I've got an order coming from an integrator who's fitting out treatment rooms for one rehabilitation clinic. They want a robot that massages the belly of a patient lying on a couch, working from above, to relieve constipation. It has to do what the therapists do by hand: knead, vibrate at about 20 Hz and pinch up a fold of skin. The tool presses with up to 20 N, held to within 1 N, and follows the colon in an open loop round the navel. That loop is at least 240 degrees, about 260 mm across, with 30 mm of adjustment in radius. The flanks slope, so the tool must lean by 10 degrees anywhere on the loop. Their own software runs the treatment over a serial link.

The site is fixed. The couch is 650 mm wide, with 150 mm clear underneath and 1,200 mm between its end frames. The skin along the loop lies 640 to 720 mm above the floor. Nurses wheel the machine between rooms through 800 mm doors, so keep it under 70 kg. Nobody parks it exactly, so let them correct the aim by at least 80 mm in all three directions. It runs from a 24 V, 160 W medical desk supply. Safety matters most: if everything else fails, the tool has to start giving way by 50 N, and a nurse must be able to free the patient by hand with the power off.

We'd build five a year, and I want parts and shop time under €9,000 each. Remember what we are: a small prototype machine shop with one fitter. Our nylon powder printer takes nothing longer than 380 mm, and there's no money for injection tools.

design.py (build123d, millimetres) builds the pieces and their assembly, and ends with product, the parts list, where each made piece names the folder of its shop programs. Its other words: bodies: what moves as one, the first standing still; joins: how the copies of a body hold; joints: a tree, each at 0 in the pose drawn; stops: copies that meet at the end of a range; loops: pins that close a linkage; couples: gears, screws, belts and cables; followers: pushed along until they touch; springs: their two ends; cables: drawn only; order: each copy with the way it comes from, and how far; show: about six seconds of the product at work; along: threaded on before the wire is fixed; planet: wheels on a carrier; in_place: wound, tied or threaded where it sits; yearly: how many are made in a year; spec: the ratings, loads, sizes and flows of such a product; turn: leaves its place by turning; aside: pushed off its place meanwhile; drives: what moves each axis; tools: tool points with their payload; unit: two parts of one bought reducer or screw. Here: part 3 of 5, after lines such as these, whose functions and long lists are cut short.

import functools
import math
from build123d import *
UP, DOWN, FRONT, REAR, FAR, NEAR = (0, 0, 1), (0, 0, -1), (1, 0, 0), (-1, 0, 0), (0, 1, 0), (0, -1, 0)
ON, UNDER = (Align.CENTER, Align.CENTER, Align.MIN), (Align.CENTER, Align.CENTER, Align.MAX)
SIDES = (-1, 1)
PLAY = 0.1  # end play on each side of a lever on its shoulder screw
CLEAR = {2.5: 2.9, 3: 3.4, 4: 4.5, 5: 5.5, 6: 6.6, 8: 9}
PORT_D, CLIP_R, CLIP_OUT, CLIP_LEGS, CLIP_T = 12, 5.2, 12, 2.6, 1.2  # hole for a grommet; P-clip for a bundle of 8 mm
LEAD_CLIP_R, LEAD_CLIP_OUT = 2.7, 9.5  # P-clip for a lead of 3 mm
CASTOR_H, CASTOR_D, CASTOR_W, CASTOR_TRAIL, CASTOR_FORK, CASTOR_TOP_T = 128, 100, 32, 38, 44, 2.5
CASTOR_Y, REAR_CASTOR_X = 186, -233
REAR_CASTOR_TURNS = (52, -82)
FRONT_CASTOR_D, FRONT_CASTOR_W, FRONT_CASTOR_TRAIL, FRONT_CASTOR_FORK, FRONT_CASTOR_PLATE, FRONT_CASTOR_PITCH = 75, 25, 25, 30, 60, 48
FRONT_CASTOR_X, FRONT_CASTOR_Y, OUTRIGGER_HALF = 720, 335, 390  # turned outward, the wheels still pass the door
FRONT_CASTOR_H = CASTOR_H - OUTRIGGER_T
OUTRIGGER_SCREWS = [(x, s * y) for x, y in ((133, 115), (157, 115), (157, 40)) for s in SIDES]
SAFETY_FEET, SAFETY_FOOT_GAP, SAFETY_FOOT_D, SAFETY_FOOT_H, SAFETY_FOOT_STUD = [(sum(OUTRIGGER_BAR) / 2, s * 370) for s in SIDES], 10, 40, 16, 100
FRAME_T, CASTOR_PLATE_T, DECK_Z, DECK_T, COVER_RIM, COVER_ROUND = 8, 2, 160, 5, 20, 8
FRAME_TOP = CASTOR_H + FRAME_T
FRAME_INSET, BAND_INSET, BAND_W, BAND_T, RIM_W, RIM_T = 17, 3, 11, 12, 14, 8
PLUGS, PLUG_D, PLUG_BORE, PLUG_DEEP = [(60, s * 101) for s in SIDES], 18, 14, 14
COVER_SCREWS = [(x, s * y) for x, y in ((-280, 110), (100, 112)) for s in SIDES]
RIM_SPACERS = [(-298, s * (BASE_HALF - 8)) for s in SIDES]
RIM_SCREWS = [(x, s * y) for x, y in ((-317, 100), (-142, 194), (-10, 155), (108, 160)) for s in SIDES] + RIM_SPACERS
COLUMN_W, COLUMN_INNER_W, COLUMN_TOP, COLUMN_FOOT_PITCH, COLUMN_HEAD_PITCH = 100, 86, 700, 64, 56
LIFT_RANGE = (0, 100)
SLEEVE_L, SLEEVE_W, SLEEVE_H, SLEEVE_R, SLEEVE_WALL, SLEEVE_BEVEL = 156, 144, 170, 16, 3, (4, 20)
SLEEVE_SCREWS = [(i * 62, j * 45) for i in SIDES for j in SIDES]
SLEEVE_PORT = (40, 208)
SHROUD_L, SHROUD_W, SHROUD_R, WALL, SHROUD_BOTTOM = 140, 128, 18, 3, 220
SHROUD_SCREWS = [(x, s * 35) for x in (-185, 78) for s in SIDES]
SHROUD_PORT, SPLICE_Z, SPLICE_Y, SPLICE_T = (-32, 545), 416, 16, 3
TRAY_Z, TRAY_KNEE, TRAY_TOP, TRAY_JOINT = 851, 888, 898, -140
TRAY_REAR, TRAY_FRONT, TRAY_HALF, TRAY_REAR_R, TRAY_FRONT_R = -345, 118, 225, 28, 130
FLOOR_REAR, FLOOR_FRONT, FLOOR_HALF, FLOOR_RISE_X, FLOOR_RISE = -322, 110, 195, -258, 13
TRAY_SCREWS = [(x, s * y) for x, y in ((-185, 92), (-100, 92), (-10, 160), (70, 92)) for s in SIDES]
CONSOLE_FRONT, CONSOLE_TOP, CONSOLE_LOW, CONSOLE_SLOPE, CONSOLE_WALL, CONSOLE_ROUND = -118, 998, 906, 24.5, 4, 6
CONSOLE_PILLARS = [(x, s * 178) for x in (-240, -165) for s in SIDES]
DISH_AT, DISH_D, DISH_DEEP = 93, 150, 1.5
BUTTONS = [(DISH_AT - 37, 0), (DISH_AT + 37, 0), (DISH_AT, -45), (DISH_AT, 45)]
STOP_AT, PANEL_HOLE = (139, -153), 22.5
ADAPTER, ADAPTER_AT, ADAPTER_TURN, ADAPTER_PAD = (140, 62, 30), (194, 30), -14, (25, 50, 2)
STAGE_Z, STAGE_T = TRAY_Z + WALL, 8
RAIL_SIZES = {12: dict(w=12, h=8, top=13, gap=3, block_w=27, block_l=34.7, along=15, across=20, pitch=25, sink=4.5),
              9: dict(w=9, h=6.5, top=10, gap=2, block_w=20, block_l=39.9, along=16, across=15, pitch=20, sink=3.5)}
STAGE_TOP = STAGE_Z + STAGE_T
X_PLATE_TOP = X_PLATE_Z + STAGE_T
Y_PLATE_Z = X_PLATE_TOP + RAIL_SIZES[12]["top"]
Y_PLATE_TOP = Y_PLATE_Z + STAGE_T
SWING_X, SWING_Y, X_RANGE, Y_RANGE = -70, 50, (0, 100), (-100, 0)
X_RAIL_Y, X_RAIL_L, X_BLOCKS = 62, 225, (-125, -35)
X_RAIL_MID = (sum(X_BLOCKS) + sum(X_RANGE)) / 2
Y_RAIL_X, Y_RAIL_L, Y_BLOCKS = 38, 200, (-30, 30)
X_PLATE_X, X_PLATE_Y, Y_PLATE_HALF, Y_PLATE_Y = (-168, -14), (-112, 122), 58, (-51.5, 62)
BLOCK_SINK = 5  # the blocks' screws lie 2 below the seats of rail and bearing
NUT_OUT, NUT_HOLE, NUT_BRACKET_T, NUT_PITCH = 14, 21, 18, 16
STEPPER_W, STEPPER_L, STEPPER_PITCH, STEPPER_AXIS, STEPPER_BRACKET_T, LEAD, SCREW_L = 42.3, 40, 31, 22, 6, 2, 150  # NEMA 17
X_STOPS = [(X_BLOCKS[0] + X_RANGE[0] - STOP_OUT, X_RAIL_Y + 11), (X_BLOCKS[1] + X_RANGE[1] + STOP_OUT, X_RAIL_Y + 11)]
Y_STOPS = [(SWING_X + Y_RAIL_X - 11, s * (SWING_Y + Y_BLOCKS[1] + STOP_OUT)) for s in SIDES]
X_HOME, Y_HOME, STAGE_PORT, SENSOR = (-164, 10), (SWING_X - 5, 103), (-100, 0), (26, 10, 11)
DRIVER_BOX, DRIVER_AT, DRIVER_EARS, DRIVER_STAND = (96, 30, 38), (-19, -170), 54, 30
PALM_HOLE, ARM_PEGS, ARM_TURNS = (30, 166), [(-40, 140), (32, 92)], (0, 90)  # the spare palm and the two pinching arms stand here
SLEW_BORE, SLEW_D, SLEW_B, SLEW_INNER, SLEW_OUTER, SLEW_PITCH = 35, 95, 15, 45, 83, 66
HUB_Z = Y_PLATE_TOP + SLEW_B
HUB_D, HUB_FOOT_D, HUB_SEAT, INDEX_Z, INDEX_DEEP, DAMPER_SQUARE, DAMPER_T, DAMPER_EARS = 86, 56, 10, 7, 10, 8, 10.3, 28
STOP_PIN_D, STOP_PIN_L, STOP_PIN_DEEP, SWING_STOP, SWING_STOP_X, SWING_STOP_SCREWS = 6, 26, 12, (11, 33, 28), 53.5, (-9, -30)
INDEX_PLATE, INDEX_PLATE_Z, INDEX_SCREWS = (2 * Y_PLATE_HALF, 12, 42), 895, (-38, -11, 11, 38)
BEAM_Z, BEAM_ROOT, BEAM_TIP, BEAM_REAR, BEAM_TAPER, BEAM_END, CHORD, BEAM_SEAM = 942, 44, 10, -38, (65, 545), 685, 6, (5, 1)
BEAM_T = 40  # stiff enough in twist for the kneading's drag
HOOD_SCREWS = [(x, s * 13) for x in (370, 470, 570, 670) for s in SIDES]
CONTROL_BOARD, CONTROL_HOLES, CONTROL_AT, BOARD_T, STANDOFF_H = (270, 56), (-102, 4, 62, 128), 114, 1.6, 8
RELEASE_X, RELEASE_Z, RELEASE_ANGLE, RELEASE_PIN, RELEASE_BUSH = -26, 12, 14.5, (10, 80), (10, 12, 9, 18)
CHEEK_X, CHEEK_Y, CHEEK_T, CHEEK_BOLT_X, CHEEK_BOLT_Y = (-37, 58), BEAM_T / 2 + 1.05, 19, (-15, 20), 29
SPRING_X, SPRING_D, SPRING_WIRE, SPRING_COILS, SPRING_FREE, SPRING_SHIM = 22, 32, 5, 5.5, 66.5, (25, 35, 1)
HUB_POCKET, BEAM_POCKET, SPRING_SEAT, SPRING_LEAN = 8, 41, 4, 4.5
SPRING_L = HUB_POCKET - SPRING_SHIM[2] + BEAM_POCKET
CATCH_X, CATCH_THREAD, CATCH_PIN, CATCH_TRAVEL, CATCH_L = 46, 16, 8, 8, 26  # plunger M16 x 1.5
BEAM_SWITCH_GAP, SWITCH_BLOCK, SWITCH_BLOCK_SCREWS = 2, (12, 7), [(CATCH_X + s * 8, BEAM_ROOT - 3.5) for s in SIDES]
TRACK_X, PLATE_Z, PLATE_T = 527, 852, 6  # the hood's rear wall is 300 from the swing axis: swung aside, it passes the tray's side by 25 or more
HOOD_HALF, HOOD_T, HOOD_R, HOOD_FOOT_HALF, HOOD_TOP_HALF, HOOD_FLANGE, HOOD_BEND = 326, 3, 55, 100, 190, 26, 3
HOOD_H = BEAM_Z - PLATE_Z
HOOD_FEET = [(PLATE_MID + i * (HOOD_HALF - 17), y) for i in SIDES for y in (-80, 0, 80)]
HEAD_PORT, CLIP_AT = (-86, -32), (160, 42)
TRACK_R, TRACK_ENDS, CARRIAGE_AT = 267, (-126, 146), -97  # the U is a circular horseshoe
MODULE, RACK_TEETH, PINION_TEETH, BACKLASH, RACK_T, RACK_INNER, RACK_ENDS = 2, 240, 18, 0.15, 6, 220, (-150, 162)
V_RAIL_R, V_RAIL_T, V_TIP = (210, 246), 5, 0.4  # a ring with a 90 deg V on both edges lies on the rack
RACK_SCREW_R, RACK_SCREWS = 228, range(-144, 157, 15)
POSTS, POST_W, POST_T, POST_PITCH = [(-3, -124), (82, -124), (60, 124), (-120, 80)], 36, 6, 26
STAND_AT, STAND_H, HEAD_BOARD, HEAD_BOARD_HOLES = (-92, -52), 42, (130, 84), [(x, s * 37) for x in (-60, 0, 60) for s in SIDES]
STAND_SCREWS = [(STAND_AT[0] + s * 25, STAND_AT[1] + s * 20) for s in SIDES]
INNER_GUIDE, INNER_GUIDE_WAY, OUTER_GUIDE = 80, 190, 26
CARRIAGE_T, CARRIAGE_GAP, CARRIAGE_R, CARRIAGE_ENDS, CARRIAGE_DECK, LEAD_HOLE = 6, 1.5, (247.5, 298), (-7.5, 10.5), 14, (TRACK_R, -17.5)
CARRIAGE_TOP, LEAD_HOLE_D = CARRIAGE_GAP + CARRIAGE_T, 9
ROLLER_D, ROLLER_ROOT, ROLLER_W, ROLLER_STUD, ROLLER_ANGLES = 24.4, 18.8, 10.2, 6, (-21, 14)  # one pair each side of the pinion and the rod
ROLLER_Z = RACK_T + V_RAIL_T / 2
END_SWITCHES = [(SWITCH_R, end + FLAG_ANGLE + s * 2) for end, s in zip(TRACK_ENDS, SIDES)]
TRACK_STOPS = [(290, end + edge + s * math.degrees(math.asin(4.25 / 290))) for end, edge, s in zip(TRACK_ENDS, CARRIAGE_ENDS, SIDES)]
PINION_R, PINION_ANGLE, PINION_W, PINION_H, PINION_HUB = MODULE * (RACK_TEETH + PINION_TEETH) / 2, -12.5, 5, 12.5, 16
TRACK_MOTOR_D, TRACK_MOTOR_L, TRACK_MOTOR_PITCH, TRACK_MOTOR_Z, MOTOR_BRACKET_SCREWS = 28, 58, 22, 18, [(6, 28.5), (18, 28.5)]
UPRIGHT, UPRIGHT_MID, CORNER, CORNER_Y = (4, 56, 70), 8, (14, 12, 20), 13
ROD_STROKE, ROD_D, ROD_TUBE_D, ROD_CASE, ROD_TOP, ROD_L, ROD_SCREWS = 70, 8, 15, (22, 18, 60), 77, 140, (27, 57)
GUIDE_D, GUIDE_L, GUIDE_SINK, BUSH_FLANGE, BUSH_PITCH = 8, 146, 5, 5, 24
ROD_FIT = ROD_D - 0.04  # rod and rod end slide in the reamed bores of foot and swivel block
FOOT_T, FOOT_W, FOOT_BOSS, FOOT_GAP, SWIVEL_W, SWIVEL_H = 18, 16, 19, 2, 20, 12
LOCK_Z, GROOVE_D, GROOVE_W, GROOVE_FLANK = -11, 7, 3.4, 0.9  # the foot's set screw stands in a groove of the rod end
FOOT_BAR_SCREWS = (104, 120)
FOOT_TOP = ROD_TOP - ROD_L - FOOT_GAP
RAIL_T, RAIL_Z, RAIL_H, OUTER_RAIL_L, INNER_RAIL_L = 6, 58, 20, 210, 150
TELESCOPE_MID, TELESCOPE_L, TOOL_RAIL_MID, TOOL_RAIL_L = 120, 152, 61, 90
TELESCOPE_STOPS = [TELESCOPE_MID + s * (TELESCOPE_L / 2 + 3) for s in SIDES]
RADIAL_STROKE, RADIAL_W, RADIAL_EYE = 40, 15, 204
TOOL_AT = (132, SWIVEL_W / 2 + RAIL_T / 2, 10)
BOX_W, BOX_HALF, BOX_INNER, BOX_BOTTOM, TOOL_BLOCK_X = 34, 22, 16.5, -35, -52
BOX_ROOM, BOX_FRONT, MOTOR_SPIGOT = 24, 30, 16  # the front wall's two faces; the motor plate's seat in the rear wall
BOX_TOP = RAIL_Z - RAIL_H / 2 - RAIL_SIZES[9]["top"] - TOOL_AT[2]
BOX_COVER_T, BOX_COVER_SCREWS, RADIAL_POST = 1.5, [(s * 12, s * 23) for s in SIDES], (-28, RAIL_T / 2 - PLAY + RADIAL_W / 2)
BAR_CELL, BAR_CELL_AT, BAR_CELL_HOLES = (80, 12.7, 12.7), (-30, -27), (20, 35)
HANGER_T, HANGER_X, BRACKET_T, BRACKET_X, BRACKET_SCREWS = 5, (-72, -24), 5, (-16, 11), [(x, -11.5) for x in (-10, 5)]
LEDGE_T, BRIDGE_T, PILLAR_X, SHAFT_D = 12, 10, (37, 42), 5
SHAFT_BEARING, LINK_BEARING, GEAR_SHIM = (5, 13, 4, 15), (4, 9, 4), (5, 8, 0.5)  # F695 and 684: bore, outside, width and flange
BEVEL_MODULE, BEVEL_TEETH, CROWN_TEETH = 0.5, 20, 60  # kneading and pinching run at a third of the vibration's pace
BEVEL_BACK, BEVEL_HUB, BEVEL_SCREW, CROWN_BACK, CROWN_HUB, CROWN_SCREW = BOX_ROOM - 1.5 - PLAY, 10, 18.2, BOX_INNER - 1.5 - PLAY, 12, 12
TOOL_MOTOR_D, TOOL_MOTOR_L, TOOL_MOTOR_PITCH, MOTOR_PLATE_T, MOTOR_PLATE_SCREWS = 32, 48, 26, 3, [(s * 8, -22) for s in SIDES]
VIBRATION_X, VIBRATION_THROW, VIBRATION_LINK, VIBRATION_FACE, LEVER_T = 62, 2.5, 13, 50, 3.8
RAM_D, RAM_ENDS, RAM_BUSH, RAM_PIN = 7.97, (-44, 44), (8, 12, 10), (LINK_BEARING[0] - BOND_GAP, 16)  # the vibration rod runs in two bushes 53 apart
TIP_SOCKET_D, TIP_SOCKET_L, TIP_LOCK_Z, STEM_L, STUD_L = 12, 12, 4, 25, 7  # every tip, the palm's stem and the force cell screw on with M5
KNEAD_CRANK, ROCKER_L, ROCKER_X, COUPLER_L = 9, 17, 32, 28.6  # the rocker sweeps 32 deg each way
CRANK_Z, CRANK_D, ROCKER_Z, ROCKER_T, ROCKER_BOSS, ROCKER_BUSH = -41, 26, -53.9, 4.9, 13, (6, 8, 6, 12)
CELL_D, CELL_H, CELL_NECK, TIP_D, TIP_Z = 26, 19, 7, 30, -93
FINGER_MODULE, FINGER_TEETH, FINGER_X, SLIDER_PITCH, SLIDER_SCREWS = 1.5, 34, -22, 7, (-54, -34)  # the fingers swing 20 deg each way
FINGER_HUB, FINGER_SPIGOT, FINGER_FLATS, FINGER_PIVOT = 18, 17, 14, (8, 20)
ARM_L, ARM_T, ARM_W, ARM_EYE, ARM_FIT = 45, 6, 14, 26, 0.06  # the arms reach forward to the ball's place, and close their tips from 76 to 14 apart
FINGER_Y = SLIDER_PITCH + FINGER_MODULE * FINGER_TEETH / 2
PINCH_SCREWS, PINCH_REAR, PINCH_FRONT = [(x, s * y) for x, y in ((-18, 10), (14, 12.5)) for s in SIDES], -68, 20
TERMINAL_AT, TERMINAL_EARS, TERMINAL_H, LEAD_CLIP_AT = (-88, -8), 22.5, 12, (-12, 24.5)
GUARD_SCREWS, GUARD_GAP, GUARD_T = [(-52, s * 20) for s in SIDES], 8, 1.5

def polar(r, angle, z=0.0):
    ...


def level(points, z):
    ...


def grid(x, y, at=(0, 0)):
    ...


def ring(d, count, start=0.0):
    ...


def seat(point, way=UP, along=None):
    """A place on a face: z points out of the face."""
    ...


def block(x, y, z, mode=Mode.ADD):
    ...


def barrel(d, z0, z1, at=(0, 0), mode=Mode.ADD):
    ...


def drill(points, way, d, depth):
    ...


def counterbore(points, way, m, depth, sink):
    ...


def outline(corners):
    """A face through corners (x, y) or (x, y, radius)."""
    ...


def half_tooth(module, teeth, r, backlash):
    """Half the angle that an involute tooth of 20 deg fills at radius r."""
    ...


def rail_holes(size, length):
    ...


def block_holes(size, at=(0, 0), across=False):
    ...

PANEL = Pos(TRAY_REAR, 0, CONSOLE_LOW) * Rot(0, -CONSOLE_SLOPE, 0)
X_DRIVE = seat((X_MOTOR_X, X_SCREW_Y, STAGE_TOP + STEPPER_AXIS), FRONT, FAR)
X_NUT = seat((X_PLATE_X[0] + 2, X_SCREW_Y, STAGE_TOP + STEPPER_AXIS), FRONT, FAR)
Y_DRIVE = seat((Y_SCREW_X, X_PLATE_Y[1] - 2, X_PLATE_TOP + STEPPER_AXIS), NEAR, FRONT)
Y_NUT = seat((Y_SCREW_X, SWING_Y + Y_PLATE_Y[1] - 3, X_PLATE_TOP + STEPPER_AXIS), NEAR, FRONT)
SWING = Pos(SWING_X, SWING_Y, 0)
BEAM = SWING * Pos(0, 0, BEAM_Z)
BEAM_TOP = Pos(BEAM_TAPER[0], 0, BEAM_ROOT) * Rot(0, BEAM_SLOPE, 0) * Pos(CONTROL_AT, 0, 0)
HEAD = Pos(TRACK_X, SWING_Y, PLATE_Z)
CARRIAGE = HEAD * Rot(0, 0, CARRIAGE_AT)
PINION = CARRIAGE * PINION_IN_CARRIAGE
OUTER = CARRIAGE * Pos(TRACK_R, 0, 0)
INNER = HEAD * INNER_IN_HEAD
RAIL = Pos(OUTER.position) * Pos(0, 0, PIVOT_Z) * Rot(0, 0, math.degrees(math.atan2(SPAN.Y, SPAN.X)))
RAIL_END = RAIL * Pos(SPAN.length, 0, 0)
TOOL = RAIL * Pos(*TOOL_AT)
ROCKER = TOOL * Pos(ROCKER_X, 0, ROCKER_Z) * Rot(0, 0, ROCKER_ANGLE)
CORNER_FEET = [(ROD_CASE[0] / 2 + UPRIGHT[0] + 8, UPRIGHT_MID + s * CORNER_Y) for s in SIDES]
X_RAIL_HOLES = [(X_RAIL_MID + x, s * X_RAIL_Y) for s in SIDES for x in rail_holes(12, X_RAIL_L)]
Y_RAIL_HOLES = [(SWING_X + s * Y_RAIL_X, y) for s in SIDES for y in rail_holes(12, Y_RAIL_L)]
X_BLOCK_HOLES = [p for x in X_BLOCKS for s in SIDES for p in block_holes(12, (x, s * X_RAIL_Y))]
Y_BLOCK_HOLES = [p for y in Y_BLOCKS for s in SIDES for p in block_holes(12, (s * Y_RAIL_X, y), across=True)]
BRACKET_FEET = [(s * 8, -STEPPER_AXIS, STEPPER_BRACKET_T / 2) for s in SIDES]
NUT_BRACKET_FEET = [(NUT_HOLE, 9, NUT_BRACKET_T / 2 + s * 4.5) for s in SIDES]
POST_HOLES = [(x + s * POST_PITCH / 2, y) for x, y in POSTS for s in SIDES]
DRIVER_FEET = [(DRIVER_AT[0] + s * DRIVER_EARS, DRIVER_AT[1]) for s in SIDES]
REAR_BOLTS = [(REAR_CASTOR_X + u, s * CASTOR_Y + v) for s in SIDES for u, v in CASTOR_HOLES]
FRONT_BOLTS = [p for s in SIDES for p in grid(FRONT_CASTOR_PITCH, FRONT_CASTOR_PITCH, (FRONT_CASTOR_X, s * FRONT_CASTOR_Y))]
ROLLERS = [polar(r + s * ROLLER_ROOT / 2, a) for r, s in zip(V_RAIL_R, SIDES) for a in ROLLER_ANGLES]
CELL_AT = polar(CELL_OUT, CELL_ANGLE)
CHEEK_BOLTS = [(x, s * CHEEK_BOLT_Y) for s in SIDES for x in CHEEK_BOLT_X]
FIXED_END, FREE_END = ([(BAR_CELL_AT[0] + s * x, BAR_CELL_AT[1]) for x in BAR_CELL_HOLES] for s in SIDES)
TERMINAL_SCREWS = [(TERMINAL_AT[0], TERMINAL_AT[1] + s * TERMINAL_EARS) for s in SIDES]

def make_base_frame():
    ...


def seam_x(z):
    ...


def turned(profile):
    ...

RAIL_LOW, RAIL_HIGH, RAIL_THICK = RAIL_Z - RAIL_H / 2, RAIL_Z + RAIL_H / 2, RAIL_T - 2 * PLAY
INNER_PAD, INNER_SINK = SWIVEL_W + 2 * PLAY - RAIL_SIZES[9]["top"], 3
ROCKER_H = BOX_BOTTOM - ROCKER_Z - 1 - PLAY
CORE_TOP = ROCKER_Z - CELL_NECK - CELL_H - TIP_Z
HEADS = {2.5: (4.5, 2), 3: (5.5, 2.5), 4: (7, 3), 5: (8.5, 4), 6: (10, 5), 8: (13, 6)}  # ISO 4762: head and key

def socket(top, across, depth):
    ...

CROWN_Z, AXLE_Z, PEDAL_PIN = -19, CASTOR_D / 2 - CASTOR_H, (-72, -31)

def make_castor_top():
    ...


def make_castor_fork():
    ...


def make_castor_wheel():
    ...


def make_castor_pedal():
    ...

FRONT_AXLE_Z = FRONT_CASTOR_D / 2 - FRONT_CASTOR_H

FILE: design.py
@functools.cache
def make_safety_foot():
    with BuildPart() as foot:
        r, top = SAFETY_FOOT_D / 2, SAFETY_FOOT_H + SAFETY_FOOT_STUD
        turned([(0, 0), (r, 0, 6), (r, SAFETY_FOOT_H - 6), (11, SAFETY_FOOT_H), (8, SAFETY_FOOT_H), (8, top - 1.2), (6.8, top), (0, top)])
    return foot.part


@functools.cache
def make_column_outer():
    with BuildPart() as outer:
        with BuildSketch():
            RectangleRounded(COLUMN_W, COLUMN_W, 12)
        extrude(amount=COLUMN_TOP - FRAME_TOP)
        for width, low, high in ((COLUMN_INNER_W + 0.2, 344, COLUMN_TOP - FRAME_TOP), (COLUMN_INNER_W + 6.2, 364 + LIFT_RANGE[0], 384 + LIFT_RANGE[1])):
            block((-width / 2, width / 2), (-width / 2, width / 2), (low, high), Mode.SUBTRACT)
        drill(level(grid(COLUMN_FOOT_PITCH, COLUMN_FOOT_PITCH), 0), DOWN, 8, 32)
    return outer.part


@functools.cache
def make_column_inner():
    with BuildPart() as inner:
        for width, high in ((COLUMN_INNER_W, STAGE_Z - FRAME_TOP), (COLUMN_INNER_W + 6, 384)):
            block((-width / 2, width / 2), (-width / 2, width / 2), (364, high))
        drill(level(grid(COLUMN_HEAD_PITCH, COLUMN_HEAD_PITCH), STAGE_Z - FRAME_TOP), UP, 8, 32)
    return inner.part


# ---------------------------------------------------------------- bought: guides and drives of the stage

def rail_section(size, play):
    w, h = RAIL_SIZES[size]["w"] / 2 + play, RAIL_SIZES[size]["h"]
    half = [(w, 0), (w, 0.45 * h), (w - 0.8, 0.58 * h), (w - 0.8, 0.68 * h), (w, 0.8 * h), (w, h + play)]
    return Plane.YZ * outline(half + [(-y, z) for y, z in half[::-1]])


@functools.cache
def make_profile_rail(size, length):
    sizes = RAIL_SIZES[size]
    with BuildPart() as rail:
        extrude(rail_section(size, 0), length / 2, both=True)
        holes = [(x, 0, sizes["h"]) for x in rail_holes(size, length)]
        drill(holes, UP, 3.5, sizes["h"])
        drill(holes, UP, 6, sizes["sink"])
    return rail.part


@functools.cache
def make_rail_block(size):
    sizes = RAIL_SIZES[size]
    with BuildPart() as carriage:
        with Locations((0, 0, sizes["gap"])):
            Box(sizes["block_l"] - 10, sizes["block_w"], sizes["top"] - sizes["gap"], align=ON)
            Box(sizes["block_l"], sizes["block_w"] - 0.6, sizes["top"] - sizes["gap"] - 0.5, align=ON)
        extrude(rail_section(size, 0.03), sizes["block_l"], both=True, mode=Mode.SUBTRACT)
        drill(level(block_holes(size), sizes["top"]), UP, 3, 3.6)
    return carriage.part


@functools.cache
def make_stepper():
    with BuildPart() as motor:
        Box(STEPPER_W, STEPPER_W, STEPPER_L, align=UNDER)
        chamfer(motor.edges().filter_by(Axis.Z), 4.5)
        barrel(22, 0, 2)
        barrel(8.06, -30, 2, mode=Mode.SUBTRACT)
        barrel(20, -24, -10, mode=Mode.SUBTRACT)
        drill(level(grid(STEPPER_PITCH, STEPPER_PITCH), 0), UP, 3, 4.6)
    return motor.part


@functools.cache
def make_lead_screw():
    with BuildPart() as screw:
        barrel(8, -29.9, SCREW_L)
        barrel(19.8, -23.95, -10.05)
    return screw.part


@functools.cache
def make_lead_nut():
    with BuildPart() as nut:
        turned([(4, -11.5), (5.1, -11.5), (5.1, 0), (11, 0), (11, 3.5), (4, 3.5)])
        drill(level(ring(NUT_PITCH, 4), 3.5), UP, 3.5, 3.5)
    return nut.part


@functools.cache
def make_proximity_switch():
    with BuildPart() as switch:
        Box(*SENSOR, align=ON)
        counterbore([(0, 0, SENSOR[2])], UP, 3, SENSOR[2], 3.5)
    return switch.part


def slew_track(play):
    p, c = SLEW_PITCH / 2 + play, SLEW_B / 2
    return [(p - 1.5, 0), (p - 1.5, c - 4), (p + 2.5, c), (p - 1.5, c + 4), (p - 1.5, SLEW_B)]


@functools.cache
def make_slew_outer():
    with BuildPart() as outer:
        turned([*slew_track(0.05), (SLEW_D / 2, SLEW_B), (SLEW_D / 2, 0)])
        counterbore(level(ring(SLEW_OUTER, 8, 22.5), SLEW_B), UP, 4, SLEW_B, 4.4)
    return outer.part


@functools.cache
def make_slew_inner():
    with BuildPart() as inner:
        turned([*slew_track(-0.05), (SLEW_BORE / 2, SLEW_B), (SLEW_BORE / 2, 0)])
        drill(level(ring(SLEW_INNER, 8, 22.5), SLEW_B), UP, 4, SLEW_B)
    return inner.part


@functools.cache
def make_damper_case():
    with BuildPart() as case:
        with BuildSketch():
            SlotOverall(2 * DAMPER_EARS + 9, 12, rotation=90)
        extrude(amount=-1.6)
        barrel(42.8, -DAMPER_T, 0)
        barrel(15.1, -DAMPER_T, 0, mode=Mode.SUBTRACT)
        barrel(36.2, -7.1, -2.9, mode=Mode.SUBTRACT)
        drill([(0, s * DAMPER_EARS, 0) for s in SIDES], UP, CLEAR[3], 2)
    return case.part


@functools.cache
def make_damper_rotor():
    with BuildPart() as rotor:
        barrel(15, -DAMPER_T, -0.5)
        barrel(36, -7, -3)
        Box(DAMPER_SQUARE, DAMPER_SQUARE, 3 * DAMPER_T, mode=Mode.SUBTRACT)
    return rotor.part


@functools.cache
def make_plunger_body(m, d, travel, length, flats, high, sensor=False):
    with BuildPart() as body:
        barrel(m, -length, 0)
        with BuildSketch():
            RegularPolygon(flats / 2, 6, major_radius=False)
        extrude(amount=high)
        if sensor:  # it sees the pin seated
            block((-16, -6), (-3, 3), (0.5, 6.5))
        barrel(d + 0.06, -length, high, mode=Mode.SUBTRACT)
        barrel(d + 2, 4 - length, 6 - length + travel, mode=Mode.SUBTRACT)
    return body.part


@functools.cache
def make_plunger_pin(d, travel, length, high, knob_d, knob_h):
    r, tip, collar, low = d / 2, -length - travel, 4 - length, high + 0.3
    with BuildPart() as pin:
        turned([(0, tip), (r - 0.5, tip), (r, tip + 0.5), (r, collar), (r + 0.9, collar), (r + 0.9, collar + 2), (r, collar + 2), (r, low),
                (0.31 * knob_d, low), (0.31 * knob_d, low + 0.4 * knob_h, 4), (knob_d / 2, low + 0.6 * knob_h, 2), (knob_d / 2, low + knob_h, 6), (0, low + knob_h)])
    return pin.part


# ---------------------------------------------------------------- bought: electrics

@functools.cache
def make_driver_box():
    with BuildPart() as box:
        Box(*DRIVER_BOX, align=ON)
        fillet(box.edges().filter_by(Axis.Y), 4)
        block((-DRIVER_EARS - 5, DRIVER_EARS + 5), (-6, 6), (0, 2))
        drill([(s * DRIVER_EARS, 0, 2) for s in SIDES], UP, CLEAR[4], 2)
    return box.part


@functools.cache
def make_adapter():
    with BuildPart() as adapter:
        Box(*ADAPTER, align=ON)
        fillet(adapter.edges(), 3)
        with BuildSketch(Plane.XY.offset(ADAPTER[2] / 2)):  # the seam between its shells
            Rectangle(*ADAPTER[:2])
            RectangleRounded(ADAPTER[0] - 1.2, ADAPTER[1] - 1.2, 2.4, mode=Mode.SUBTRACT)
        extrude(amount=0.4, both=True, mode=Mode.SUBTRACT)
        barrel(3, ADAPTER[2] - 0.5, ADAPTER[2], (10, 12), Mode.SUBTRACT)  # lamp
        with Locations(seat((-ADAPTER[0] / 2, 0, ADAPTER[2] / 2), REAR)):  # mains plug
            Box(20, 13, 20, align=ON)
            Cone(6.5, 4, 42, align=ON)
            with Locations(*[(0, 0, z) for z in (23, 27, 31)]):  # ribs of the strain relief
                Cylinder(6, 2)
        with Locations(seat((ADAPTER[0] / 2, 0, ADAPTER[2] / 2), FRONT)):
            Cone(5, 3.5, 10, align=ON)
    return adapter.part


@functools.cache
def make_adapter_pad():
    with BuildPart() as pad:
        Box(*ADAPTER_PAD, align=ON)
    return pad.part


@functools.cache
def make_stop_body():
    with BuildPart() as body:
        turned([(0, 7), (11.5, 7), (12.5, 4), (15, 3), (15, 0), (11, 0), (11, -14), (10, -14), (10, -38), (0, -38)])
        barrel(14.1, -6, 7, mode=Mode.SUBTRACT)
    return body.part


@functools.cache
def make_stop_head():
    with BuildPart() as head:
        turned([(0, -2), (7, -2), (7, 10), (16, 10), (16, 11.5), (18.5, 12), (18.5, 16.5, 2.5), (10, 19, 12), (0, 19.5)])
    return head.part


@functools.cache
def make_push_button():
    with BuildPart() as button:
        turned([(0, 2.4), (8.3, 2.4), (8.3, 1.2), (8.8, 1.2), (8.8, 2.2), (11.7, 2.2), (12.5, 1.4), (12.5, 0), (11, 0), (11, -14), (10, -14), (10, -28), (0, -28)])
    return button.part


@functools.cache
def make_panel_nut():
    with BuildPart() as nut:
        with BuildSketch():
            RegularPolygon(12.5, 6, major_radius=False)
            Circle(11, mode=Mode.SUBTRACT)
        extrude(amount=-3)
    return nut.part


@functools.cache
def make_head_socket():
    with BuildPart() as plug:
        turned([(4.8, 0), (5.9, 0), (5.9, -HOOD_T - 0.1), (6.4, -HOOD_T - 0.1), (5.6, -8), (4.8, -8)])  # with its barb
        block((-8, 8), (-7, 7), (0, 10))
        with Locations((0, -7, 5)):
            with GridLocations(5, 1, 3, 1):
                Box(1.2, 1.5, 10, mode=Mode.SUBTRACT)
    return plug.part


@functools.cache
def make_terminal_block():
    with BuildPart() as terminals:
        block((-6, 6), (-TERMINAL_EARS - 4, TERMINAL_EARS + 4), (0, 3))
        with GridLocations(1, 6.2, 1, 6):
            Box(15, 5.4, TERMINAL_H, align=ON)
        drill([(0, s * TERMINAL_EARS, 3) for s in SIDES], UP, CLEAR[3], 3)
    return terminals.part


@functools.cache
def make_line_plug(width, thick, length):
    """A plug in its socket, in a lead that runs along z."""
    with BuildPart() as plug:
        Box(width, thick, length / 2, align=ON)
        Box(width - 2, thick - 2, length / 2, align=UNDER)
        fillet(plug.edges().filter_by(Axis.Z), thick / 4)
        block((-2, 2), (0, thick / 2 + 1.2), (-length / 4, length / 8))  # latch
    return plug.part


# ---------------------------------------------------------------- bought: drives and bearings of the head

@functools.cache
def make_push_rod_case():
    deep, wide, high = ROD_CASE
    with BuildPart() as case:
        block((-deep / 2, deep / 2), (-wide / 2, wide / 2), (ROD_TOP - high, ROD_TOP))
        chamfer(case.edges().filter_by(Axis.Z), 2)
        barrel(ROD_TUBE_D, ROD_TOP - ROD_L, ROD_TOP - high)
        barrel(ROD_FIT + 0.06, ROD_TOP - ROD_L, ROD_TOP - high, mode=Mode.SUBTRACT)
        barrel(11.1, FOOT_TOP + 14, FOOT_TOP + 20 + ROD_STROKE, mode=Mode.SUBTRACT)
        drill([(deep / 2, 0, z) for z in ROD_SCREWS], FRONT, 3, 4.6)
    return case.part


@functools.cache
def make_push_rod():
    with BuildPart() as rod:
        barrel(5, -5.5, 0)
        barrel(ROD_FIT, 0, ROD_STROKE + 14)
        barrel(11, ROD_STROKE + 14, ROD_STROKE + 20)
    return rod.part


@functools.cache
def make_roller_stud():
    """The wheel's middle is z = 0."""
    deck = CARRIAGE_DECK - ROLLER_Z
    with BuildPart() as stud:
        turned([(0, -5), (6, -5), (6, -4), (4, -4), (4, 4), (6, 4), (6, deck), (ROLLER_STUD / 2 - 0.02, deck), (ROLLER_STUD / 2 - 0.02, deck + CARRIAGE_T - 1.5),
                (ROLLER_STUD / 2, deck + CARRIAGE_T - 1.5), (ROLLER_STUD / 2, deck + CARRIAGE_T + 7), (0, deck + CARRIAGE_T + 7)])
        socket(deck + CARRIAGE_T + 7, 3, 3)
    return stud.part


@functools.cache
def make_roller_wheel():
    mouth = (ROLLER_D - ROLLER_ROOT) / 2
    with BuildPart() as wheel:
        half = [(4.03, 3.95), (8, 3.95), (8, ROLLER_W / 2), (ROLLER_D / 2 - 1, ROLLER_W / 2), (ROLLER_D / 2, ROLLER_W / 2 - 1), (ROLLER_D / 2, mouth)]
        turned([(r, -z) for r, z in half] + [(ROLLER_ROOT / 2, 0)] + half[::-1])
    return wheel.part


@functools.cache
def make_guide_bush():  # LMH8UU
    with BuildPart() as bush:
        with BuildSketch():
            Circle(16)
            Rectangle(21, 32, mode=Mode.INTERSECT)
        extrude(amount=BUSH_FLANGE)
        barrel(15, BUSH_FLANGE - 24, 0)
        barrel(GUIDE_D + 0.04, -24, BUSH_FLANGE, mode=Mode.SUBTRACT)
        counterbore([(0, s * BUSH_PITCH / 2, BUSH_FLANGE) for s in SIDES], UP, 3, BUSH_FLANGE, 2)
    return bush.part


@functools.cache
def make_gear_motor(d, length, pilot, pitch, shaft):
    with BuildPart() as motor:
        turned([(0, -length), (d / 2 - 3, -length), (d / 2 - 2, 1 - length), (d / 2 - 2, 6 - length), (d / 2, 6 - length), (d / 2, 0), (pilot / 2 - 0.015, 0), (pilot / 2 - 0.015, 2), (0, 2)])
        barrel(shaft + 0.06, -14, 2, mode=Mode.SUBTRACT)
        barrel(shaft + 6.1, -10, -5, mode=Mode.SUBTRACT)
        drill([(0, s * pitch / 2, 0) for s in SIDES], UP, 3, 6)
    return motor.part


@functools.cache
def make_motor_shaft(d, length):
    with BuildPart() as shaft:
        barrel(d, -13.9, length)
        barrel(d + 6, -9.95, -5.05)
        barrel(d + 2, 2.1, 2.6)  # the gear is pushed up to this collar
        block((d / 2 - 0.5, d), (-d, d), (4, length), Mode.SUBTRACT)
    return shaft.part


RADIAL_TIP = TOOL_AT[0] + RADIAL_POST[0] - RADIAL_EYE


@functools.cache
def make_radial_case():
    """Its rear eye is the origin, and it pushes toward -x."""
    half = RADIAL_W / 2
    with BuildPart() as case:
        block((RADIAL_TIP + 8, -5), (-half, half), (-half, half))
        chamfer(case.edges().filter_by(Axis.X), 1.5)
        block((-5, 4.5), (-half, 0.5 - half + 6), (-4, 4))
        drill([(0, 0, 0)], FAR, CLEAR[3], RADIAL_W)
        drill([(RADIAL_TIP + 8, 0, 0)], REAR, 8.06, 12)
        drill([(RADIAL_TIP + 18, 0, 0)], REAR, 10.1, RADIAL_STROKE + 5)
    return case.part


@functools.cache
def make_radial_rod():
    with BuildPart() as rod:
        block((RADIAL_TIP - 4, RADIAL_TIP + 5), (-4, 4), (-4, 2))
        with Locations(seat((RADIAL_TIP + 5, 0, 0), FRONT)):
            Cylinder(4, RADIAL_STROKE + 13, align=ON)
        with Locations(seat((RADIAL_TIP + 18 + RADIAL_STROKE, 0, 0), FRONT)):
            Cylinder(5, 5, align=ON)
        drill([(RADIAL_TIP, 0, 2)], UP, CLEAR[3], 6)
    return rod.part


def bevel_gear(teeth, mate, back, hub, screw, turn):
    """The apex is the origin and the hub points to +z; its set screw is on +x, and a tooth lies turn pitches from there."""
    m, r, angle, toe = BEVEL_MODULE, BEVEL_MODULE * teeth / 2, math.atan2(teeth, mate), 0.72
    cos, sin = math.cos(angle), math.sin(angle)
    heel = lambda up, across=0.0: Vector(r + up * cos, across, m * mate / 2 - up * sin)
    half_gap = lambda up: math.radians(180 / teeth - half_tooth(m, teeth / cos, r / cos + up, 0.06) / cos) * (r + up * cos)
    flank = [(up, half_gap(up)) for up in (-1.25 * m, -0.5 * m, 0.2 * m, 1.15 * m)]
    gap = [heel(up, a) for up, a in flank] + [heel(up, -a) for up, a in flank[::-1]]
    cutter = Solid.make_loft([Wire.make_polygon([p * f for p in gap]) for f in (0.6, 1.01)], True)
    tip, root = heel(m), heel(-1.8 * m)
    with BuildPart() as gear:
        turned([(SHAFT_D / 2, toe * root.Z), (toe * root.X, toe * root.Z), (toe * tip.X, toe * tip.Z), (tip.X, tip.Z), (root.X, root.Z), (root.X, root.Z + 1), (hub / 2, root.Z + 1),
                (hub / 2, back), (SHAFT_D / 2, back)])
        add([Rot(0, 0, (k + 0.5 + turn) * 360 / teeth) * cutter for k in range(teeth)], mode=Mode.SUBTRACT)
        drill([(hub / 2, 0, screw)], FRONT, 3, hub / 2)
    return gear.part


@functools.cache
def make_bevel_pinion():
    return bevel_gear(BEVEL_TEETH, CROWN_TEETH, BEVEL_BACK, BEVEL_HUB, BEVEL_SCREW, 0.5)


@functools.cache
def make_crown_wheel():
    return bevel_gear(CROWN_TEETH, BEVEL_TEETH, CROWN_BACK, CROWN_HUB, CROWN_SCREW, 0)


@functools.cache
def make_flanged_bush(bore, seat_d, length, flange):
    with BuildPart() as bush:
        turned([(bore / 2 + 0.01, 1), (flange / 2, 1), (flange / 2, 0), (seat_d / 2 + 0.025, 0), (seat_d / 2 + 0.025, 1.3 - length), (seat_d / 2 - 0.3, 1 - length), (bore / 2 + 0.01, 1 - length)])
    return bush.part


def raceway(bore, d, low, high, play):
    r, mid = bore / 2 + 0.16 * (d - bore) + play, (low + high) / 2
    return [(r, low), (r, mid - 0.5), (r - 0.3, mid), (r, mid + 0.5), (r, high)]


@functools.cache
def make_inner_ring(bore, d, width):
    with BuildPart() as inner:
        turned([(bore / 2, width), (bore / 2, 0), *raceway(bore, d, 0, width, 0)])
    return inner.part


@functools.cache
def make_outer_ring(bore, d, width, flange=0):
    """With its balls and shields; a flange is its last millimetre."""
    lip = d / 2 - 0.13 * (d - bore)
    rim = [(flange / 2, width), (flange / 2, width - 1), (d / 2, width - 1)] if flange else [(d / 2, width)]
    with BuildPart() as outer:
        turned([(d / 2, 0.2), (d / 2 - 0.2, 0), (lip, 0), (lip, 0.3), *raceway(bore, d, 0.3, width - 0.3, 0.03), (lip, width - 0.3), (lip, width), *rim])
    return outer.part


@functools.cache
def make_bar_cell():
    """Its top is z = 0, and its fixed end lies toward -x."""
    with BuildPart() as cell:
        Box(*BAR_CELL, align=UNDER)
        drill([(s * 4, BAR_CELL[1] / 2, -BAR_CELL[2] / 2) for s in SIDES], FAR, 10, BAR_CELL[1])
        for s, m in zip(SIDES, (5, 4)):
            drill([(s * x, 0, 0) for x in BAR_CELL_HOLES], UP, m, BAR_CELL[2])
    return cell.part


@functools.cache
def make_force_cell():
    with BuildPart() as cell:
        low = -CELL_NECK - CELL_H
        turned([(0, 5), (2.5, 5), (2.5, 0), (4, 0), (4, -CELL_NECK), (CELL_D / 2 - 1, -CELL_NECK), (CELL_D / 2, -CELL_NECK - 1), (CELL_D / 2, low + 1), (CELL_D / 2 - 1, low), (2.5, low), (2.5, low - STUD_L), (0, low - STUD_L)])
    return cell.part


# ---------------------------------------------------------------- where the copies stand

def seats(points, way=UP, place=Location(), along=None):
    return [place * seat(p, way, along) for p in points]


REAR_CASTORS = [Pos(REAR_CASTOR_X, s * CASTOR_Y, CASTOR_H) for s in SIDES]
FRONT_CASTORS = [Pos(FRONT_CASTOR_X, s * FRONT_CASTOR_Y, FRONT_CASTOR_H) for s in SIDES]
FORKS = [castor * Rot(0, 0, turn) for castor, turn in zip(REAR_CASTORS, REAR_CASTOR_TURNS)]
WHEELS = [fork * seat((-CASTOR_TRAIL, 0, AXLE_Z), FAR) for fork in FORKS] + [fork * seat((-FRONT_CASTOR_TRAIL, 0, FRONT_AXLE_Z), FAR) for fork in FRONT_CASTORS]
ADAPTER_PLACE = PANEL * Pos(*ADAPTER_AT, ADAPTER_PAD[2]) * Rot(0, 0, ADAPTER_TURN)
PLUNGER = SWING * seat((0, Y_PLATE_Y[0] - INDEX_PLATE[1], HUB_Z + INDEX_Z), NEAR)
TRAY_LEAN = math.degrees(math.atan2(TRAY_KNEE - TRAY_Z, TRAY_HALF - FLOOR_HALF))
UPRIGHT_FACE = ROD_CASE[0] / 2 + UPRIGHT[0]
TRACK_MOTOR = PINION * seat((0, 0, TRACK_MOTOR_Z), DOWN)
PINION_TURN = 180 + (CARRIAGE_AT + PINION_ANGLE) * RACK_TEETH / PINION_TEETH % 20 + 10  # its teeth lie in the rack's gaps
PINION_WHEEL = PINION * Pos(0, 0, 0.5) * Rot(0, 0, PINION_TURN)
OUTER_RAIL = RAIL * seat((0, SWIVEL_W / 2 + PLAY + RAIL_THICK, 0), NEAR)
TELESCOPE = RAIL * seat((0, SWIVEL_W / 2 + PLAY, RAIL_Z), NEAR)
INNER_RAIL = RAIL_END * seat((0, -SWIVEL_W / 2 - PLAY, 0), NEAR)
TOOL_RAIL = RAIL * seat((0, TOOL_AT[1], RAIL_LOW), DOWN)
RADIAL = RAIL * Pos(RADIAL_EYE, SWIVEL_W / 2 + PLAY + RAIL_THICK + RADIAL_W / 2, RAIL_Z)
TOOL_MOTOR = TOOL * seat((-BOX_HALF - MOTOR_PLATE_T, 0, 0), FRONT, FAR)
KNEAD_AXIS, VIBRATION_AXIS, INPUT_AXIS = (TOOL * seat((0, 0, 0), way, FAR) for way in (DOWN, FRONT, REAR))
ROD_PIN_Z = VIBRATION_THROW - VIBRATION_LINK
LEVER_Z = CRANK_Z - LEVER_T - PLAY
COUPLER_Z = LEVER_Z - LEVER_T - 2 * PLAY
CELL = ROCKER * Pos(*CELL_AT)
TIP = CELL * Pos(0, 0, TIP_Z - ROCKER_Z)
SPARE_ARMS = [Pos(*peg, STAGE_TOP) * Rot(0, 0, turn) * Pos(0, (HEADS[8][0] - FINGER_FLATS - ARM_FIT) / 2, 0) for peg, turn in zip(ARM_PEGS, ARM_TURNS)]
SPARE_TIPS = [seat((*PALM_HOLE, STAGE_TOP + STEM_L + CORE_TOP), DOWN)] + [arm * seat((ARM_L, 0, ARM_T + CORE_TOP), DOWN) for arm in SPARE_ARMS]

SHAFT_BEARINGS = [TOOL * seat(p, way) * Pos(0, 0, 1 - SHAFT_BEARING[2])
                  for p, way in (((0, 0, -BOX_INNER), UP), ((0, 0, BOX_BOTTOM), DOWN), ((BOX_ROOM, 0, 0), REAR), ((PILLAR_X[1], 0, 0), FRONT))]
LINK_BEARINGS = seats([(VIBRATION_FACE, 0, z) for z in (VIBRATION_THROW, ROD_PIN_Z)], FRONT, TOOL)
TERMINAL = TOOL * seat((*TERMINAL_AT, CRANK_Z), DOWN)
RAM = TOOL * Pos(VIBRATION_X, 0, ROD_PIN_Z)
LEAD_CLIP = TOOL * seat((*LEAD_CLIP_AT, BOX_BOTTOM), UP, NEAR) * Pos(-LEAD_CLIP_OUT, 0, 0)
RELEASE = BEAM * Pos(RELEASE_X, 0, RELEASE_Z)
SPRING = BEAM * Pos(SPRING_X, 0, BEAM_POCKET - SPRING_L)
CATCH = BEAM * seat((CATCH_X, CHEEK_Y + CATCH_L, RELEASE_Z), FAR)
CATCH_BACK = CATCH_TRAVEL - CHEEK_Y + BEAM_T / 2  # its pin waits on the beam's side
BEAM_SWITCH = BEAM * seat((CATCH_X, SENSOR[1] / 2 - SWITCH_BLOCK[0] - BEAM_T / 2, 2 * RELEASE_Z + BEAM_SWITCH_GAP + SENSOR[2]), DOWN)
ROLLER_PLACES = seats(level(ROLLERS, ROLLER_Z), UP, CARRIAGE)
CONTROL = BEAM * BEAM_TOP * Pos(0, 0, STANDOFF_H)
HEAD_BOARD_AT = HEAD * Pos(*STAND_AT, STAND_H)
BEAM_CLIP = BEAM * seat((BEAM_REAR, 0, BEAM_ROOT / 2), REAR, NEAR) * Pos(-CLIP_OUT, 0, 0)
HOOD_CLIP = HEAD * seat((*CLIP_AT, HOOD_H - HOOD_T), DOWN, FAR) * Pos(-CLIP_OUT, 0, 0)
COLUMN_PLUG = seat((-200, 40, DECK_Z + 10), (-0.2, 1, 0), REAR)
TIE = OUTER * Pos(UPRIGHT_FACE - UPRIGHT[0] / 2, UPRIGHT_MID - UPRIGHT[1] / 2, 45) * Rot(0, 0, 180)

PLACES = {
    "Castor top": REAR_CASTORS, "Rear castor fork": FORKS, "Castor wheel": WHEELS[:2], "Castor pedal": FORKS,
    "Front castor top": FRONT_CASTORS, "Front castor fork": FRONT_CASTORS, "Front castor wheel": WHEELS[2:],
    "Outrigger screw": seats(level(OUTRIGGER_SCREWS, FRONT_CASTOR_H), DOWN),
    "Safety foot": seats(level(SAFETY_FEET, SAFETY_FOOT_GAP)), "Safety foot nut": seats(level(SAFETY_FEET, FRONT_CASTOR_H), DOWN),
    "Base band": [Pos(0, 0, FRAME_TOP - BAND_T), seat((0, 0, FRAME_TOP), DOWN)],
    "Castor plate": [castor * Pos(0, 0, FRAME_T) for castor in REAR_CASTORS],
    "Castor nut": seats(level(REAR_BOLTS, FRAME_TOP + CASTOR_PLATE_T)),
    "Rear castor bolt": seats(level(REAR_BOLTS, CASTOR_H - CASTOR_TOP_T), DOWN, along=polar(1, REAR_CASTOR_TURNS[0])),
    "Front castor bolt": seats(level(FRONT_BOLTS, FRONT_CASTOR_H - CASTOR_TOP_T), DOWN),
    "Column foot screw": seats(level(grid(COLUMN_FOOT_PITCH, COLUMN_FOOT_PITCH), FRONT_CASTOR_H), DOWN),
    "Cover screw": seats(level(COVER_SCREWS, CASTOR_H), DOWN),
    "Deck screw": seats(level(PLUGS, DECK_Z - PLUG_DEEP)), "Hole plug": seats(level(PLUGS, DECK_Z)),
    "Rim screw": seats(level(RIM_SCREWS, FRAME_TOP - BAND_T - RIM_T), DOWN), "Rim spacer": seats(level(RIM_SPACERS, FRAME_TOP - BAND_T)),
    "Sleeve screw": seats(level(SLEEVE_SCREWS, DECK_Z + 4)),
    "Grommet": seats([(-SLEEVE_L / 2, *SLEEVE_PORT), (-SHROUD_L / 2, *SHROUD_PORT)], REAR),
    "Shroud splice": [seat((end * (SHROUD_L / 2 - WALL), 0, SPLICE_Z), (-end, 0, 0)) for end in SIDES],
    "Splice screw": [seat((end * SHROUD_L / 2, s * SPLICE_Y, SPLICE_Z), (end, 0, 0)) for end in SIDES for s in SIDES],
    "Tray splice": [seat((seam_x((TRAY_Z + TRAY_KNEE) / 2), s * ((FLOOR_HALF + TRAY_HALF) / 2 - WALL), (TRAY_Z + TRAY_KNEE) / 2 + (TRAY_KNEE - TRAY_Z) / (TRAY_HALF - FLOOR_HALF)),
                         (0, -s * math.sin(math.radians(TRAY_LEAN)), math.cos(math.radians(TRAY_LEAN)))) for s in SIDES],
    "Shroud screw": seats(level(SHROUD_SCREWS, STAGE_TOP)), "Tray screw": seats(level(TRAY_SCREWS, TRAY_Z), DOWN),
    "Column head screw": seats(level(grid(COLUMN_HEAD_PITCH, COLUMN_HEAD_PITCH), STAGE_TOP)),
    "Console screw": seats(level(CONSOLE_PILLARS, TRAY_Z), DOWN),
    "Jog button": seats(level(BUTTONS, -DISH_DEEP), place=PANEL),
    "Panel nut": seats(level(BUTTONS + [STOP_AT], -CONSOLE_WALL), place=PANEL),
    "Driver standoff": seats(level(DRIVER_FEET, STAGE_TOP)), "Driver screw": seats(level(DRIVER_FEET, STAGE_TOP + DRIVER_STAND + 2)),
    "X rail": [Pos(X_RAIL_MID, s * X_RAIL_Y, STAGE_TOP) for s in SIDES],
    "X block": [Pos(x, s * X_RAIL_Y, STAGE_TOP) for s in SIDES for x in X_BLOCKS],
    "Y rail": [Pos(SWING_X + s * Y_RAIL_X, 0, X_PLATE_TOP) * Rot(0, 0, 90) for s in SIDES],
    "Y block": [SWING * Pos(s * Y_RAIL_X, y, X_PLATE_TOP) * Rot(0, 0, 90) for s in SIDES for y in Y_BLOCKS],
    "X rail screw": seats(level(X_RAIL_HOLES, STAGE_TOP + 3.5)), "Y rail screw": seats(level(Y_RAIL_HOLES, X_PLATE_TOP + 3.5)),
    "X block screw": seats(level(X_BLOCK_HOLES, X_PLATE_TOP - BLOCK_SINK)), "Y block screw": seats(level(Y_BLOCK_HOLES, Y_PLATE_TOP - BLOCK_SINK), place=SWING),
    "Stage stop screw": seats(level(X_STOPS, STAGE_TOP) + level(Y_STOPS, X_PLATE_TOP)),
    "Stepper bracket": [X_DRIVE, Y_DRIVE], "Stepper motor": [X_DRIVE, Y_DRIVE], "Lead screw": [X_DRIVE, Y_DRIVE], "Nut bracket": [X_NUT, Y_NUT],
    "Lead nut": [nut * Pos(0, 0, NUT_BRACKET_T) for nut in (X_NUT, Y_NUT)],
    "Stepper screw": [p for drive in (X_DRIVE, Y_DRIVE) for p in seats(level(grid(STEPPER_PITCH, STEPPER_PITCH), STEPPER_BRACKET_T), place=drive)],
    "Stepper bracket screw": [p for drive in (X_DRIVE, Y_DRIVE) for p in seats([(x, y - STAGE_T, z) for x, y, z in BRACKET_FEET], NEAR, drive)],
    "Lead nut screw": [p for nut in (X_NUT, Y_NUT) for p in seats([(0, s * NUT_PITCH / 2, NUT_BRACKET_T + 3.5) for s in SIDES], place=nut)],
    "Nut bracket screw": [p for nut in (X_NUT, Y_NUT) for p in seats(NUT_BRACKET_FEET, FAR, nut)],
    "Home switch": [Pos(*X_HOME, STAGE_TOP) * Rot(0, 0, 90), Pos(*Y_HOME, X_PLATE_TOP)],
    "Track end switch": [HEAD * Pos(*polar(r, a)) * Rot(0, 0, a + 90) for r, a in END_SWITCHES],
    "Slew outer screw": seats(level(ring(SLEW_OUTER, 8, 22.5), HUB_Z - 4.4), place=SWING),
    "Hub screw": seats(level(ring(SLEW_INNER, 8, 22.5), HUB_Z + HUB_SEAT), place=SWING),
    "Damper screw": seats([(0, s * DAMPER_EARS, Y_PLATE_Z - 1.6) for s in SIDES], DOWN, SWING),
    "Swing stop": [SWING * Pos(s * SWING_STOP_X, 0, Y_PLATE_TOP) for s in SIDES],
    "Swing stop screw": seats([(s * SWING_STOP_X, y, Y_PLATE_TOP + SWING_STOP[2]) for s in SIDES for y in SWING_STOP_SCREWS], place=SWING),
    "Index plate screw": seats([(x, Y_PLATE_Y[0] - INDEX_PLATE[1], Y_PLATE_Z + STAGE_T / 2) for x in INDEX_SCREWS], NEAR, SWING),
    "Cheek": [BEAM * seat((0, s * CHEEK_Y, RELEASE_Z), (0, 0, s)) for s in SIDES], "Cheek bolt": seats(level(CHEEK_BOLTS, 2 * RELEASE_Z), UP, BEAM),
    "Cheek set screw": seats([(CHEEK_X[0], s * (CHEEK_Y + CHEEK_T / 2), RELEASE_Z) for s in SIDES], REAR, BEAM),
    "Release bush": [RELEASE * seat((0, s * BEAM_T / 2, 0), (0, s, 0)) for s in SIDES],
    "Switch block screw": seats([(x, -BEAM_T / 2 - SWITCH_BLOCK[0], z) for x, z in SWITCH_BLOCK_SCREWS], NEAR, BEAM),
    "Board standoff": seats([(x, 0, -STANDOFF_H) for x in CONTROL_HOLES], place=CONTROL),
    "Control board screw": seats([(x, 0, BOARD_T) for x in CONTROL_HOLES], place=CONTROL),
    "Hood screw": seats(level(HOOD_SCREWS, -HOOD_T), DOWN, BEAM),
    "Cable clip": [BEAM_CLIP, HOOD_CLIP], "Clip screw": [BEAM_CLIP * Pos(CLIP_OUT, 0, CLIP_LEGS), HEAD * Pos(*CLIP_AT, HOOD_H)],
    "Clinch nut": seats(level(HOOD_FEET, HOOD_T), UP, HEAD),
    "Hood foot screw": seats(level(HOOD_FEET, -PLATE_T), DOWN, HEAD),
    "Post": seats(level(POSTS, 0), NEAR, HEAD),
    "Post foot screw": seats(level(POST_HOLES, -PLATE_T), DOWN, HEAD), "Post top screw": seats(level(POST_HOLES, HOOD_H), UP, HEAD),
    "Rack screw": seats([polar(RACK_SCREW_R, a, RACK_T + V_RAIL_T) for a in RACK_SCREWS], UP, HEAD),
    "Stand screw": seats(level(STAND_SCREWS, -PLATE_T), DOWN, HEAD),
    "Head board screw": seats(level(HEAD_BOARD_HOLES, BOARD_T), UP, HEAD_BOARD_AT),
    "Track stop screw": seats([polar(*p) for p in TRACK_STOPS], UP, HEAD),
    "Roller stud": ROLLER_PLACES[:2], "Roller wheel": ROLLER_PLACES[:2], "Eccentric roller stud": ROLLER_PLACES[2:], "Eccentric roller wheel": ROLLER_PLACES[2:],
    "Roller nut": seats(level(ROLLERS, CARRIAGE_DECK + CARRIAGE_T), UP, CARRIAGE), "Lead grommet": [CARRIAGE * Pos(*LEAD_HOLE, CARRIAGE_TOP)],
    "Track motor screw": seats([(0, s * TRACK_MOTOR_PITCH / 2, 4) for s in SIDES], UP, TRACK_MOTOR),
    "Motor bracket screw": seats(level(MOTOR_BRACKET_SCREWS, TRACK_MOTOR_Z), UP, PINION),
    "Push rod case": [INNER, OUTER], "Push rod": [rod * Pos(0, 0, FOOT_TOP) for rod in (INNER, OUTER)],
    "Guide bush": [INNER * Pos(0, INNER_GUIDE, 0), OUTER * Pos(0, OUTER_GUIDE, CARRIAGE_TOP)],
    "Guide shaft": [rod * Pos(0, y, FOOT_TOP - 3) for rod, y in ((INNER, INNER_GUIDE), (OUTER, OUTER_GUIDE))],
    "Guide screw": [rod * seat((0, y, FOOT_TOP - FOOT_T + GUIDE_SINK), DOWN) for rod, y in ((INNER, INNER_GUIDE), (OUTER, OUTER_GUIDE))],
    "Swivel block": [RAIL_END * Rot(0, 0, 180), RAIL],
    "Rod end": [rod * Pos(0, 0, FOOT_TOP) for rod in (INNER, OUTER)],
    "Foot set screw": [rod * seat((FOOT_BOSS / 2, 0, FOOT_TOP + LOCK_Z), FRONT) for rod in (INNER, OUTER)],
    "Foot bar screw": seats([(-FOOT_W / 2, y, FOOT_TOP - FOOT_T / 2) for y in FOOT_BAR_SCREWS], REAR, INNER),
    "Tilt screw": [RAIL_END * seat((0, -SWIVEL_W / 2, 0), NEAR), RAIL * seat((0, SWIVEL_W / 2, 0), FAR)],
    "Telescope rail screw": seats([(TELESCOPE_MID + x, 0, 3) for x in rail_holes(9, TELESCOPE_L)], UP, TELESCOPE),
    "Telescope stop screw": seats([(x, 6, 0) for x in TELESCOPE_STOPS], UP, TELESCOPE),
    "Inner rail screw": seats(level(block_holes(9, (-INNER_RAIL_L, RAIL_Z)), RAIL_THICK - INNER_SINK), UP, INNER_RAIL),
    "Tool rail screw": seats([(TOOL_RAIL_MID + x, 0, 3) for x in rail_holes(9, TOOL_RAIL_L)], UP, TOOL_RAIL),
    "Tool block screw": seats(level(block_holes(9, (TOOL_BLOCK_X, 0)), BOX_TOP - HANGER_T), DOWN, TOOL),
    "Hanger screw": seats(level(FIXED_END, BOX_TOP), UP, TOOL),
    "Bar cell screw": seats(level(FREE_END, BOX_TOP + BRACKET_T), UP, TOOL), "Box bracket screw": seats(level(BRACKET_SCREWS, BOX_TOP + BRACKET_T), UP, TOOL),
    "Shaft bearing outer ring": SHAFT_BEARINGS, "Shaft bearing inner ring": SHAFT_BEARINGS, "Gear shim": [bearing * Pos(0, 0, SHAFT_BEARING[2]) for bearing in SHAFT_BEARINGS[::2]],
    "Link bearing outer ring": LINK_BEARINGS, "Link bearing inner ring": LINK_BEARINGS,
    "Vibration bush": [TOOL * seat((VIBRATION_X, 0, z), way) * Pos(0, 0, -RAM_BUSH[2]) for z, way in ((BOX_BOTTOM, DOWN), (BOX_TOP, UP))],
    "Bevel pinion": [INPUT_AXIS, VIBRATION_AXIS],
    "Gear set screw": [axis * seat((SHAFT_D / 2 - 0.5 + 4, 0, at), FRONT) for axis, at in ((INPUT_AXIS, BEVEL_SCREW), (KNEAD_AXIS, CROWN_SCREW), (VIBRATION_AXIS, BEVEL_SCREW))],
    "Box cover": [TOOL * seat((0, s * BOX_W / 2, 0), (0, s, 0)) for s in SIDES],
    "Box cover screw": [p for s in SIDES for p in seats([(x, s * (BOX_W / 2 + BOX_COVER_T), -s * z) for x, z in BOX_COVER_SCREWS], (0, s, 0), TOOL)],
    "Tool motor screw": seats([(0, s * TOOL_MOTOR_PITCH / 2, MOTOR_PLATE_T) for s in SIDES], UP, TOOL_MOTOR),
    "Motor plate screw": seats(level(MOTOR_PLATE_SCREWS, 0), DOWN, TOOL_MOTOR),
    "Link screw": [LINK_BEARINGS[0], ROCKER * Pos(ROCKER_L, 0, ROCKER_T)],
    "Pinch plate screw": seats(level(PINCH_SCREWS, CRANK_Z), DOWN, TOOL),
    "Pinch screw": seats([(x, 0, CRANK_Z) for x in SLIDER_SCREWS], DOWN, TOOL), "Finger screw": seats([(FINGER_X, s * FINGER_Y, CRANK_Z) for s in SIDES], DOWN, TOOL),
    "Finger": [TOOL * seat((FINGER_X, s * FINGER_Y, LEVER_Z + LEVER_T), DOWN, (-s, 0, 0)) for s in SIDES],
    "Terminal screw": seats(level(TERMINAL_SCREWS, CRANK_Z - 3), DOWN, TOOL),
    "Guard standoff": seats(level(GUARD_SCREWS, CRANK_Z), DOWN, TOOL), "Guard screw": seats(level(GUARD_SCREWS, CRANK_Z - GUARD_GAP - GUARD_T), DOWN, TOOL),
    "Rocker bush": [ROCKER * Pos(0, 0, ROCKER_H), ROCKER * seat((0, 0, 0), DOWN)],
    "Tip core": [TIP, *SPARE_TIPS], "Pinch tip": SPARE_TIPS[1:], "Pinch arm": SPARE_ARMS, "Arm peg": seats(level(ARM_PEGS, STAGE_TOP)),
    "Pinch tip screw": [arm * seat((ARM_L, 0, 0), DOWN) for arm in SPARE_ARMS],
    "Arm set screw": [arm * seat((0, (FINGER_FLATS + ARM_FIT) / 2 - HEADS[8][0] - 6, ARM_T / 2), NEAR) for arm in SPARE_ARMS],
    "Switch plug": [HEAD_BOARD_AT * seat((-54, -40, 20), (0, -1, -0.3)), HEAD_BOARD_AT * seat((-66, 72, 0), (-0.3, 1, -0.6), UP)],
}
PLACES["Switch screw"] = [switch * Pos(0, 0, SENSOR[2] - 3.5) for switch in PLACES["Home switch"] + PLACES["Track end switch"] + [BEAM_SWITCH]]
PLACES["Guide bush screw"] = [bush * Pos(0, s * BUSH_PITCH / 2, BUSH_FLANGE - 2) for bush in PLACES["Guide bush"] for s in SIDES]
for rod, floor in ((INNER, 0), (OUTER, CARRIAGE_TOP)):
    corners = [rod * Pos(UPRIGHT_FACE, y, floor) for _, y in CORNER_FEET]
    for name, places in (("Upright", [rod * seat((ROD_CASE[0] / 2, UPRIGHT_MID, floor), FRONT, FAR)]), ("Corner bracket", corners),
                         ("Corner foot screw", [corner * Pos(8, 0, 2.5) for corner in corners]),
                         ("Corner screw", [corner * seat((2.5, 0, CORNER[2] - 7), FRONT) for corner in corners]),
                         ("Push rod screw", seats([(UPRIGHT_FACE, 0, z) for z in ROD_SCREWS], FRONT, rod))):
        PLACES.setdefault(name, []).extend(places)

if __name__ == "__main__":
    assembly = Compound(children=[
        Pos(0, 0, CASTOR_H) * make_base_frame(),  # Base frame-1
        *[place * make_castor_top() for place in PLACES["Castor top"]],  # Castor top
        *[place * make_castor_fork() for place in PLACES["Rear castor fork"]],  # Rear castor fork
        *[place * make_castor_wheel() for place in PLACES["Castor wheel"]],  # Castor wheel
        *[place * make_castor_pedal() for place in PLACES["Castor pedal"]],  # Castor pedal
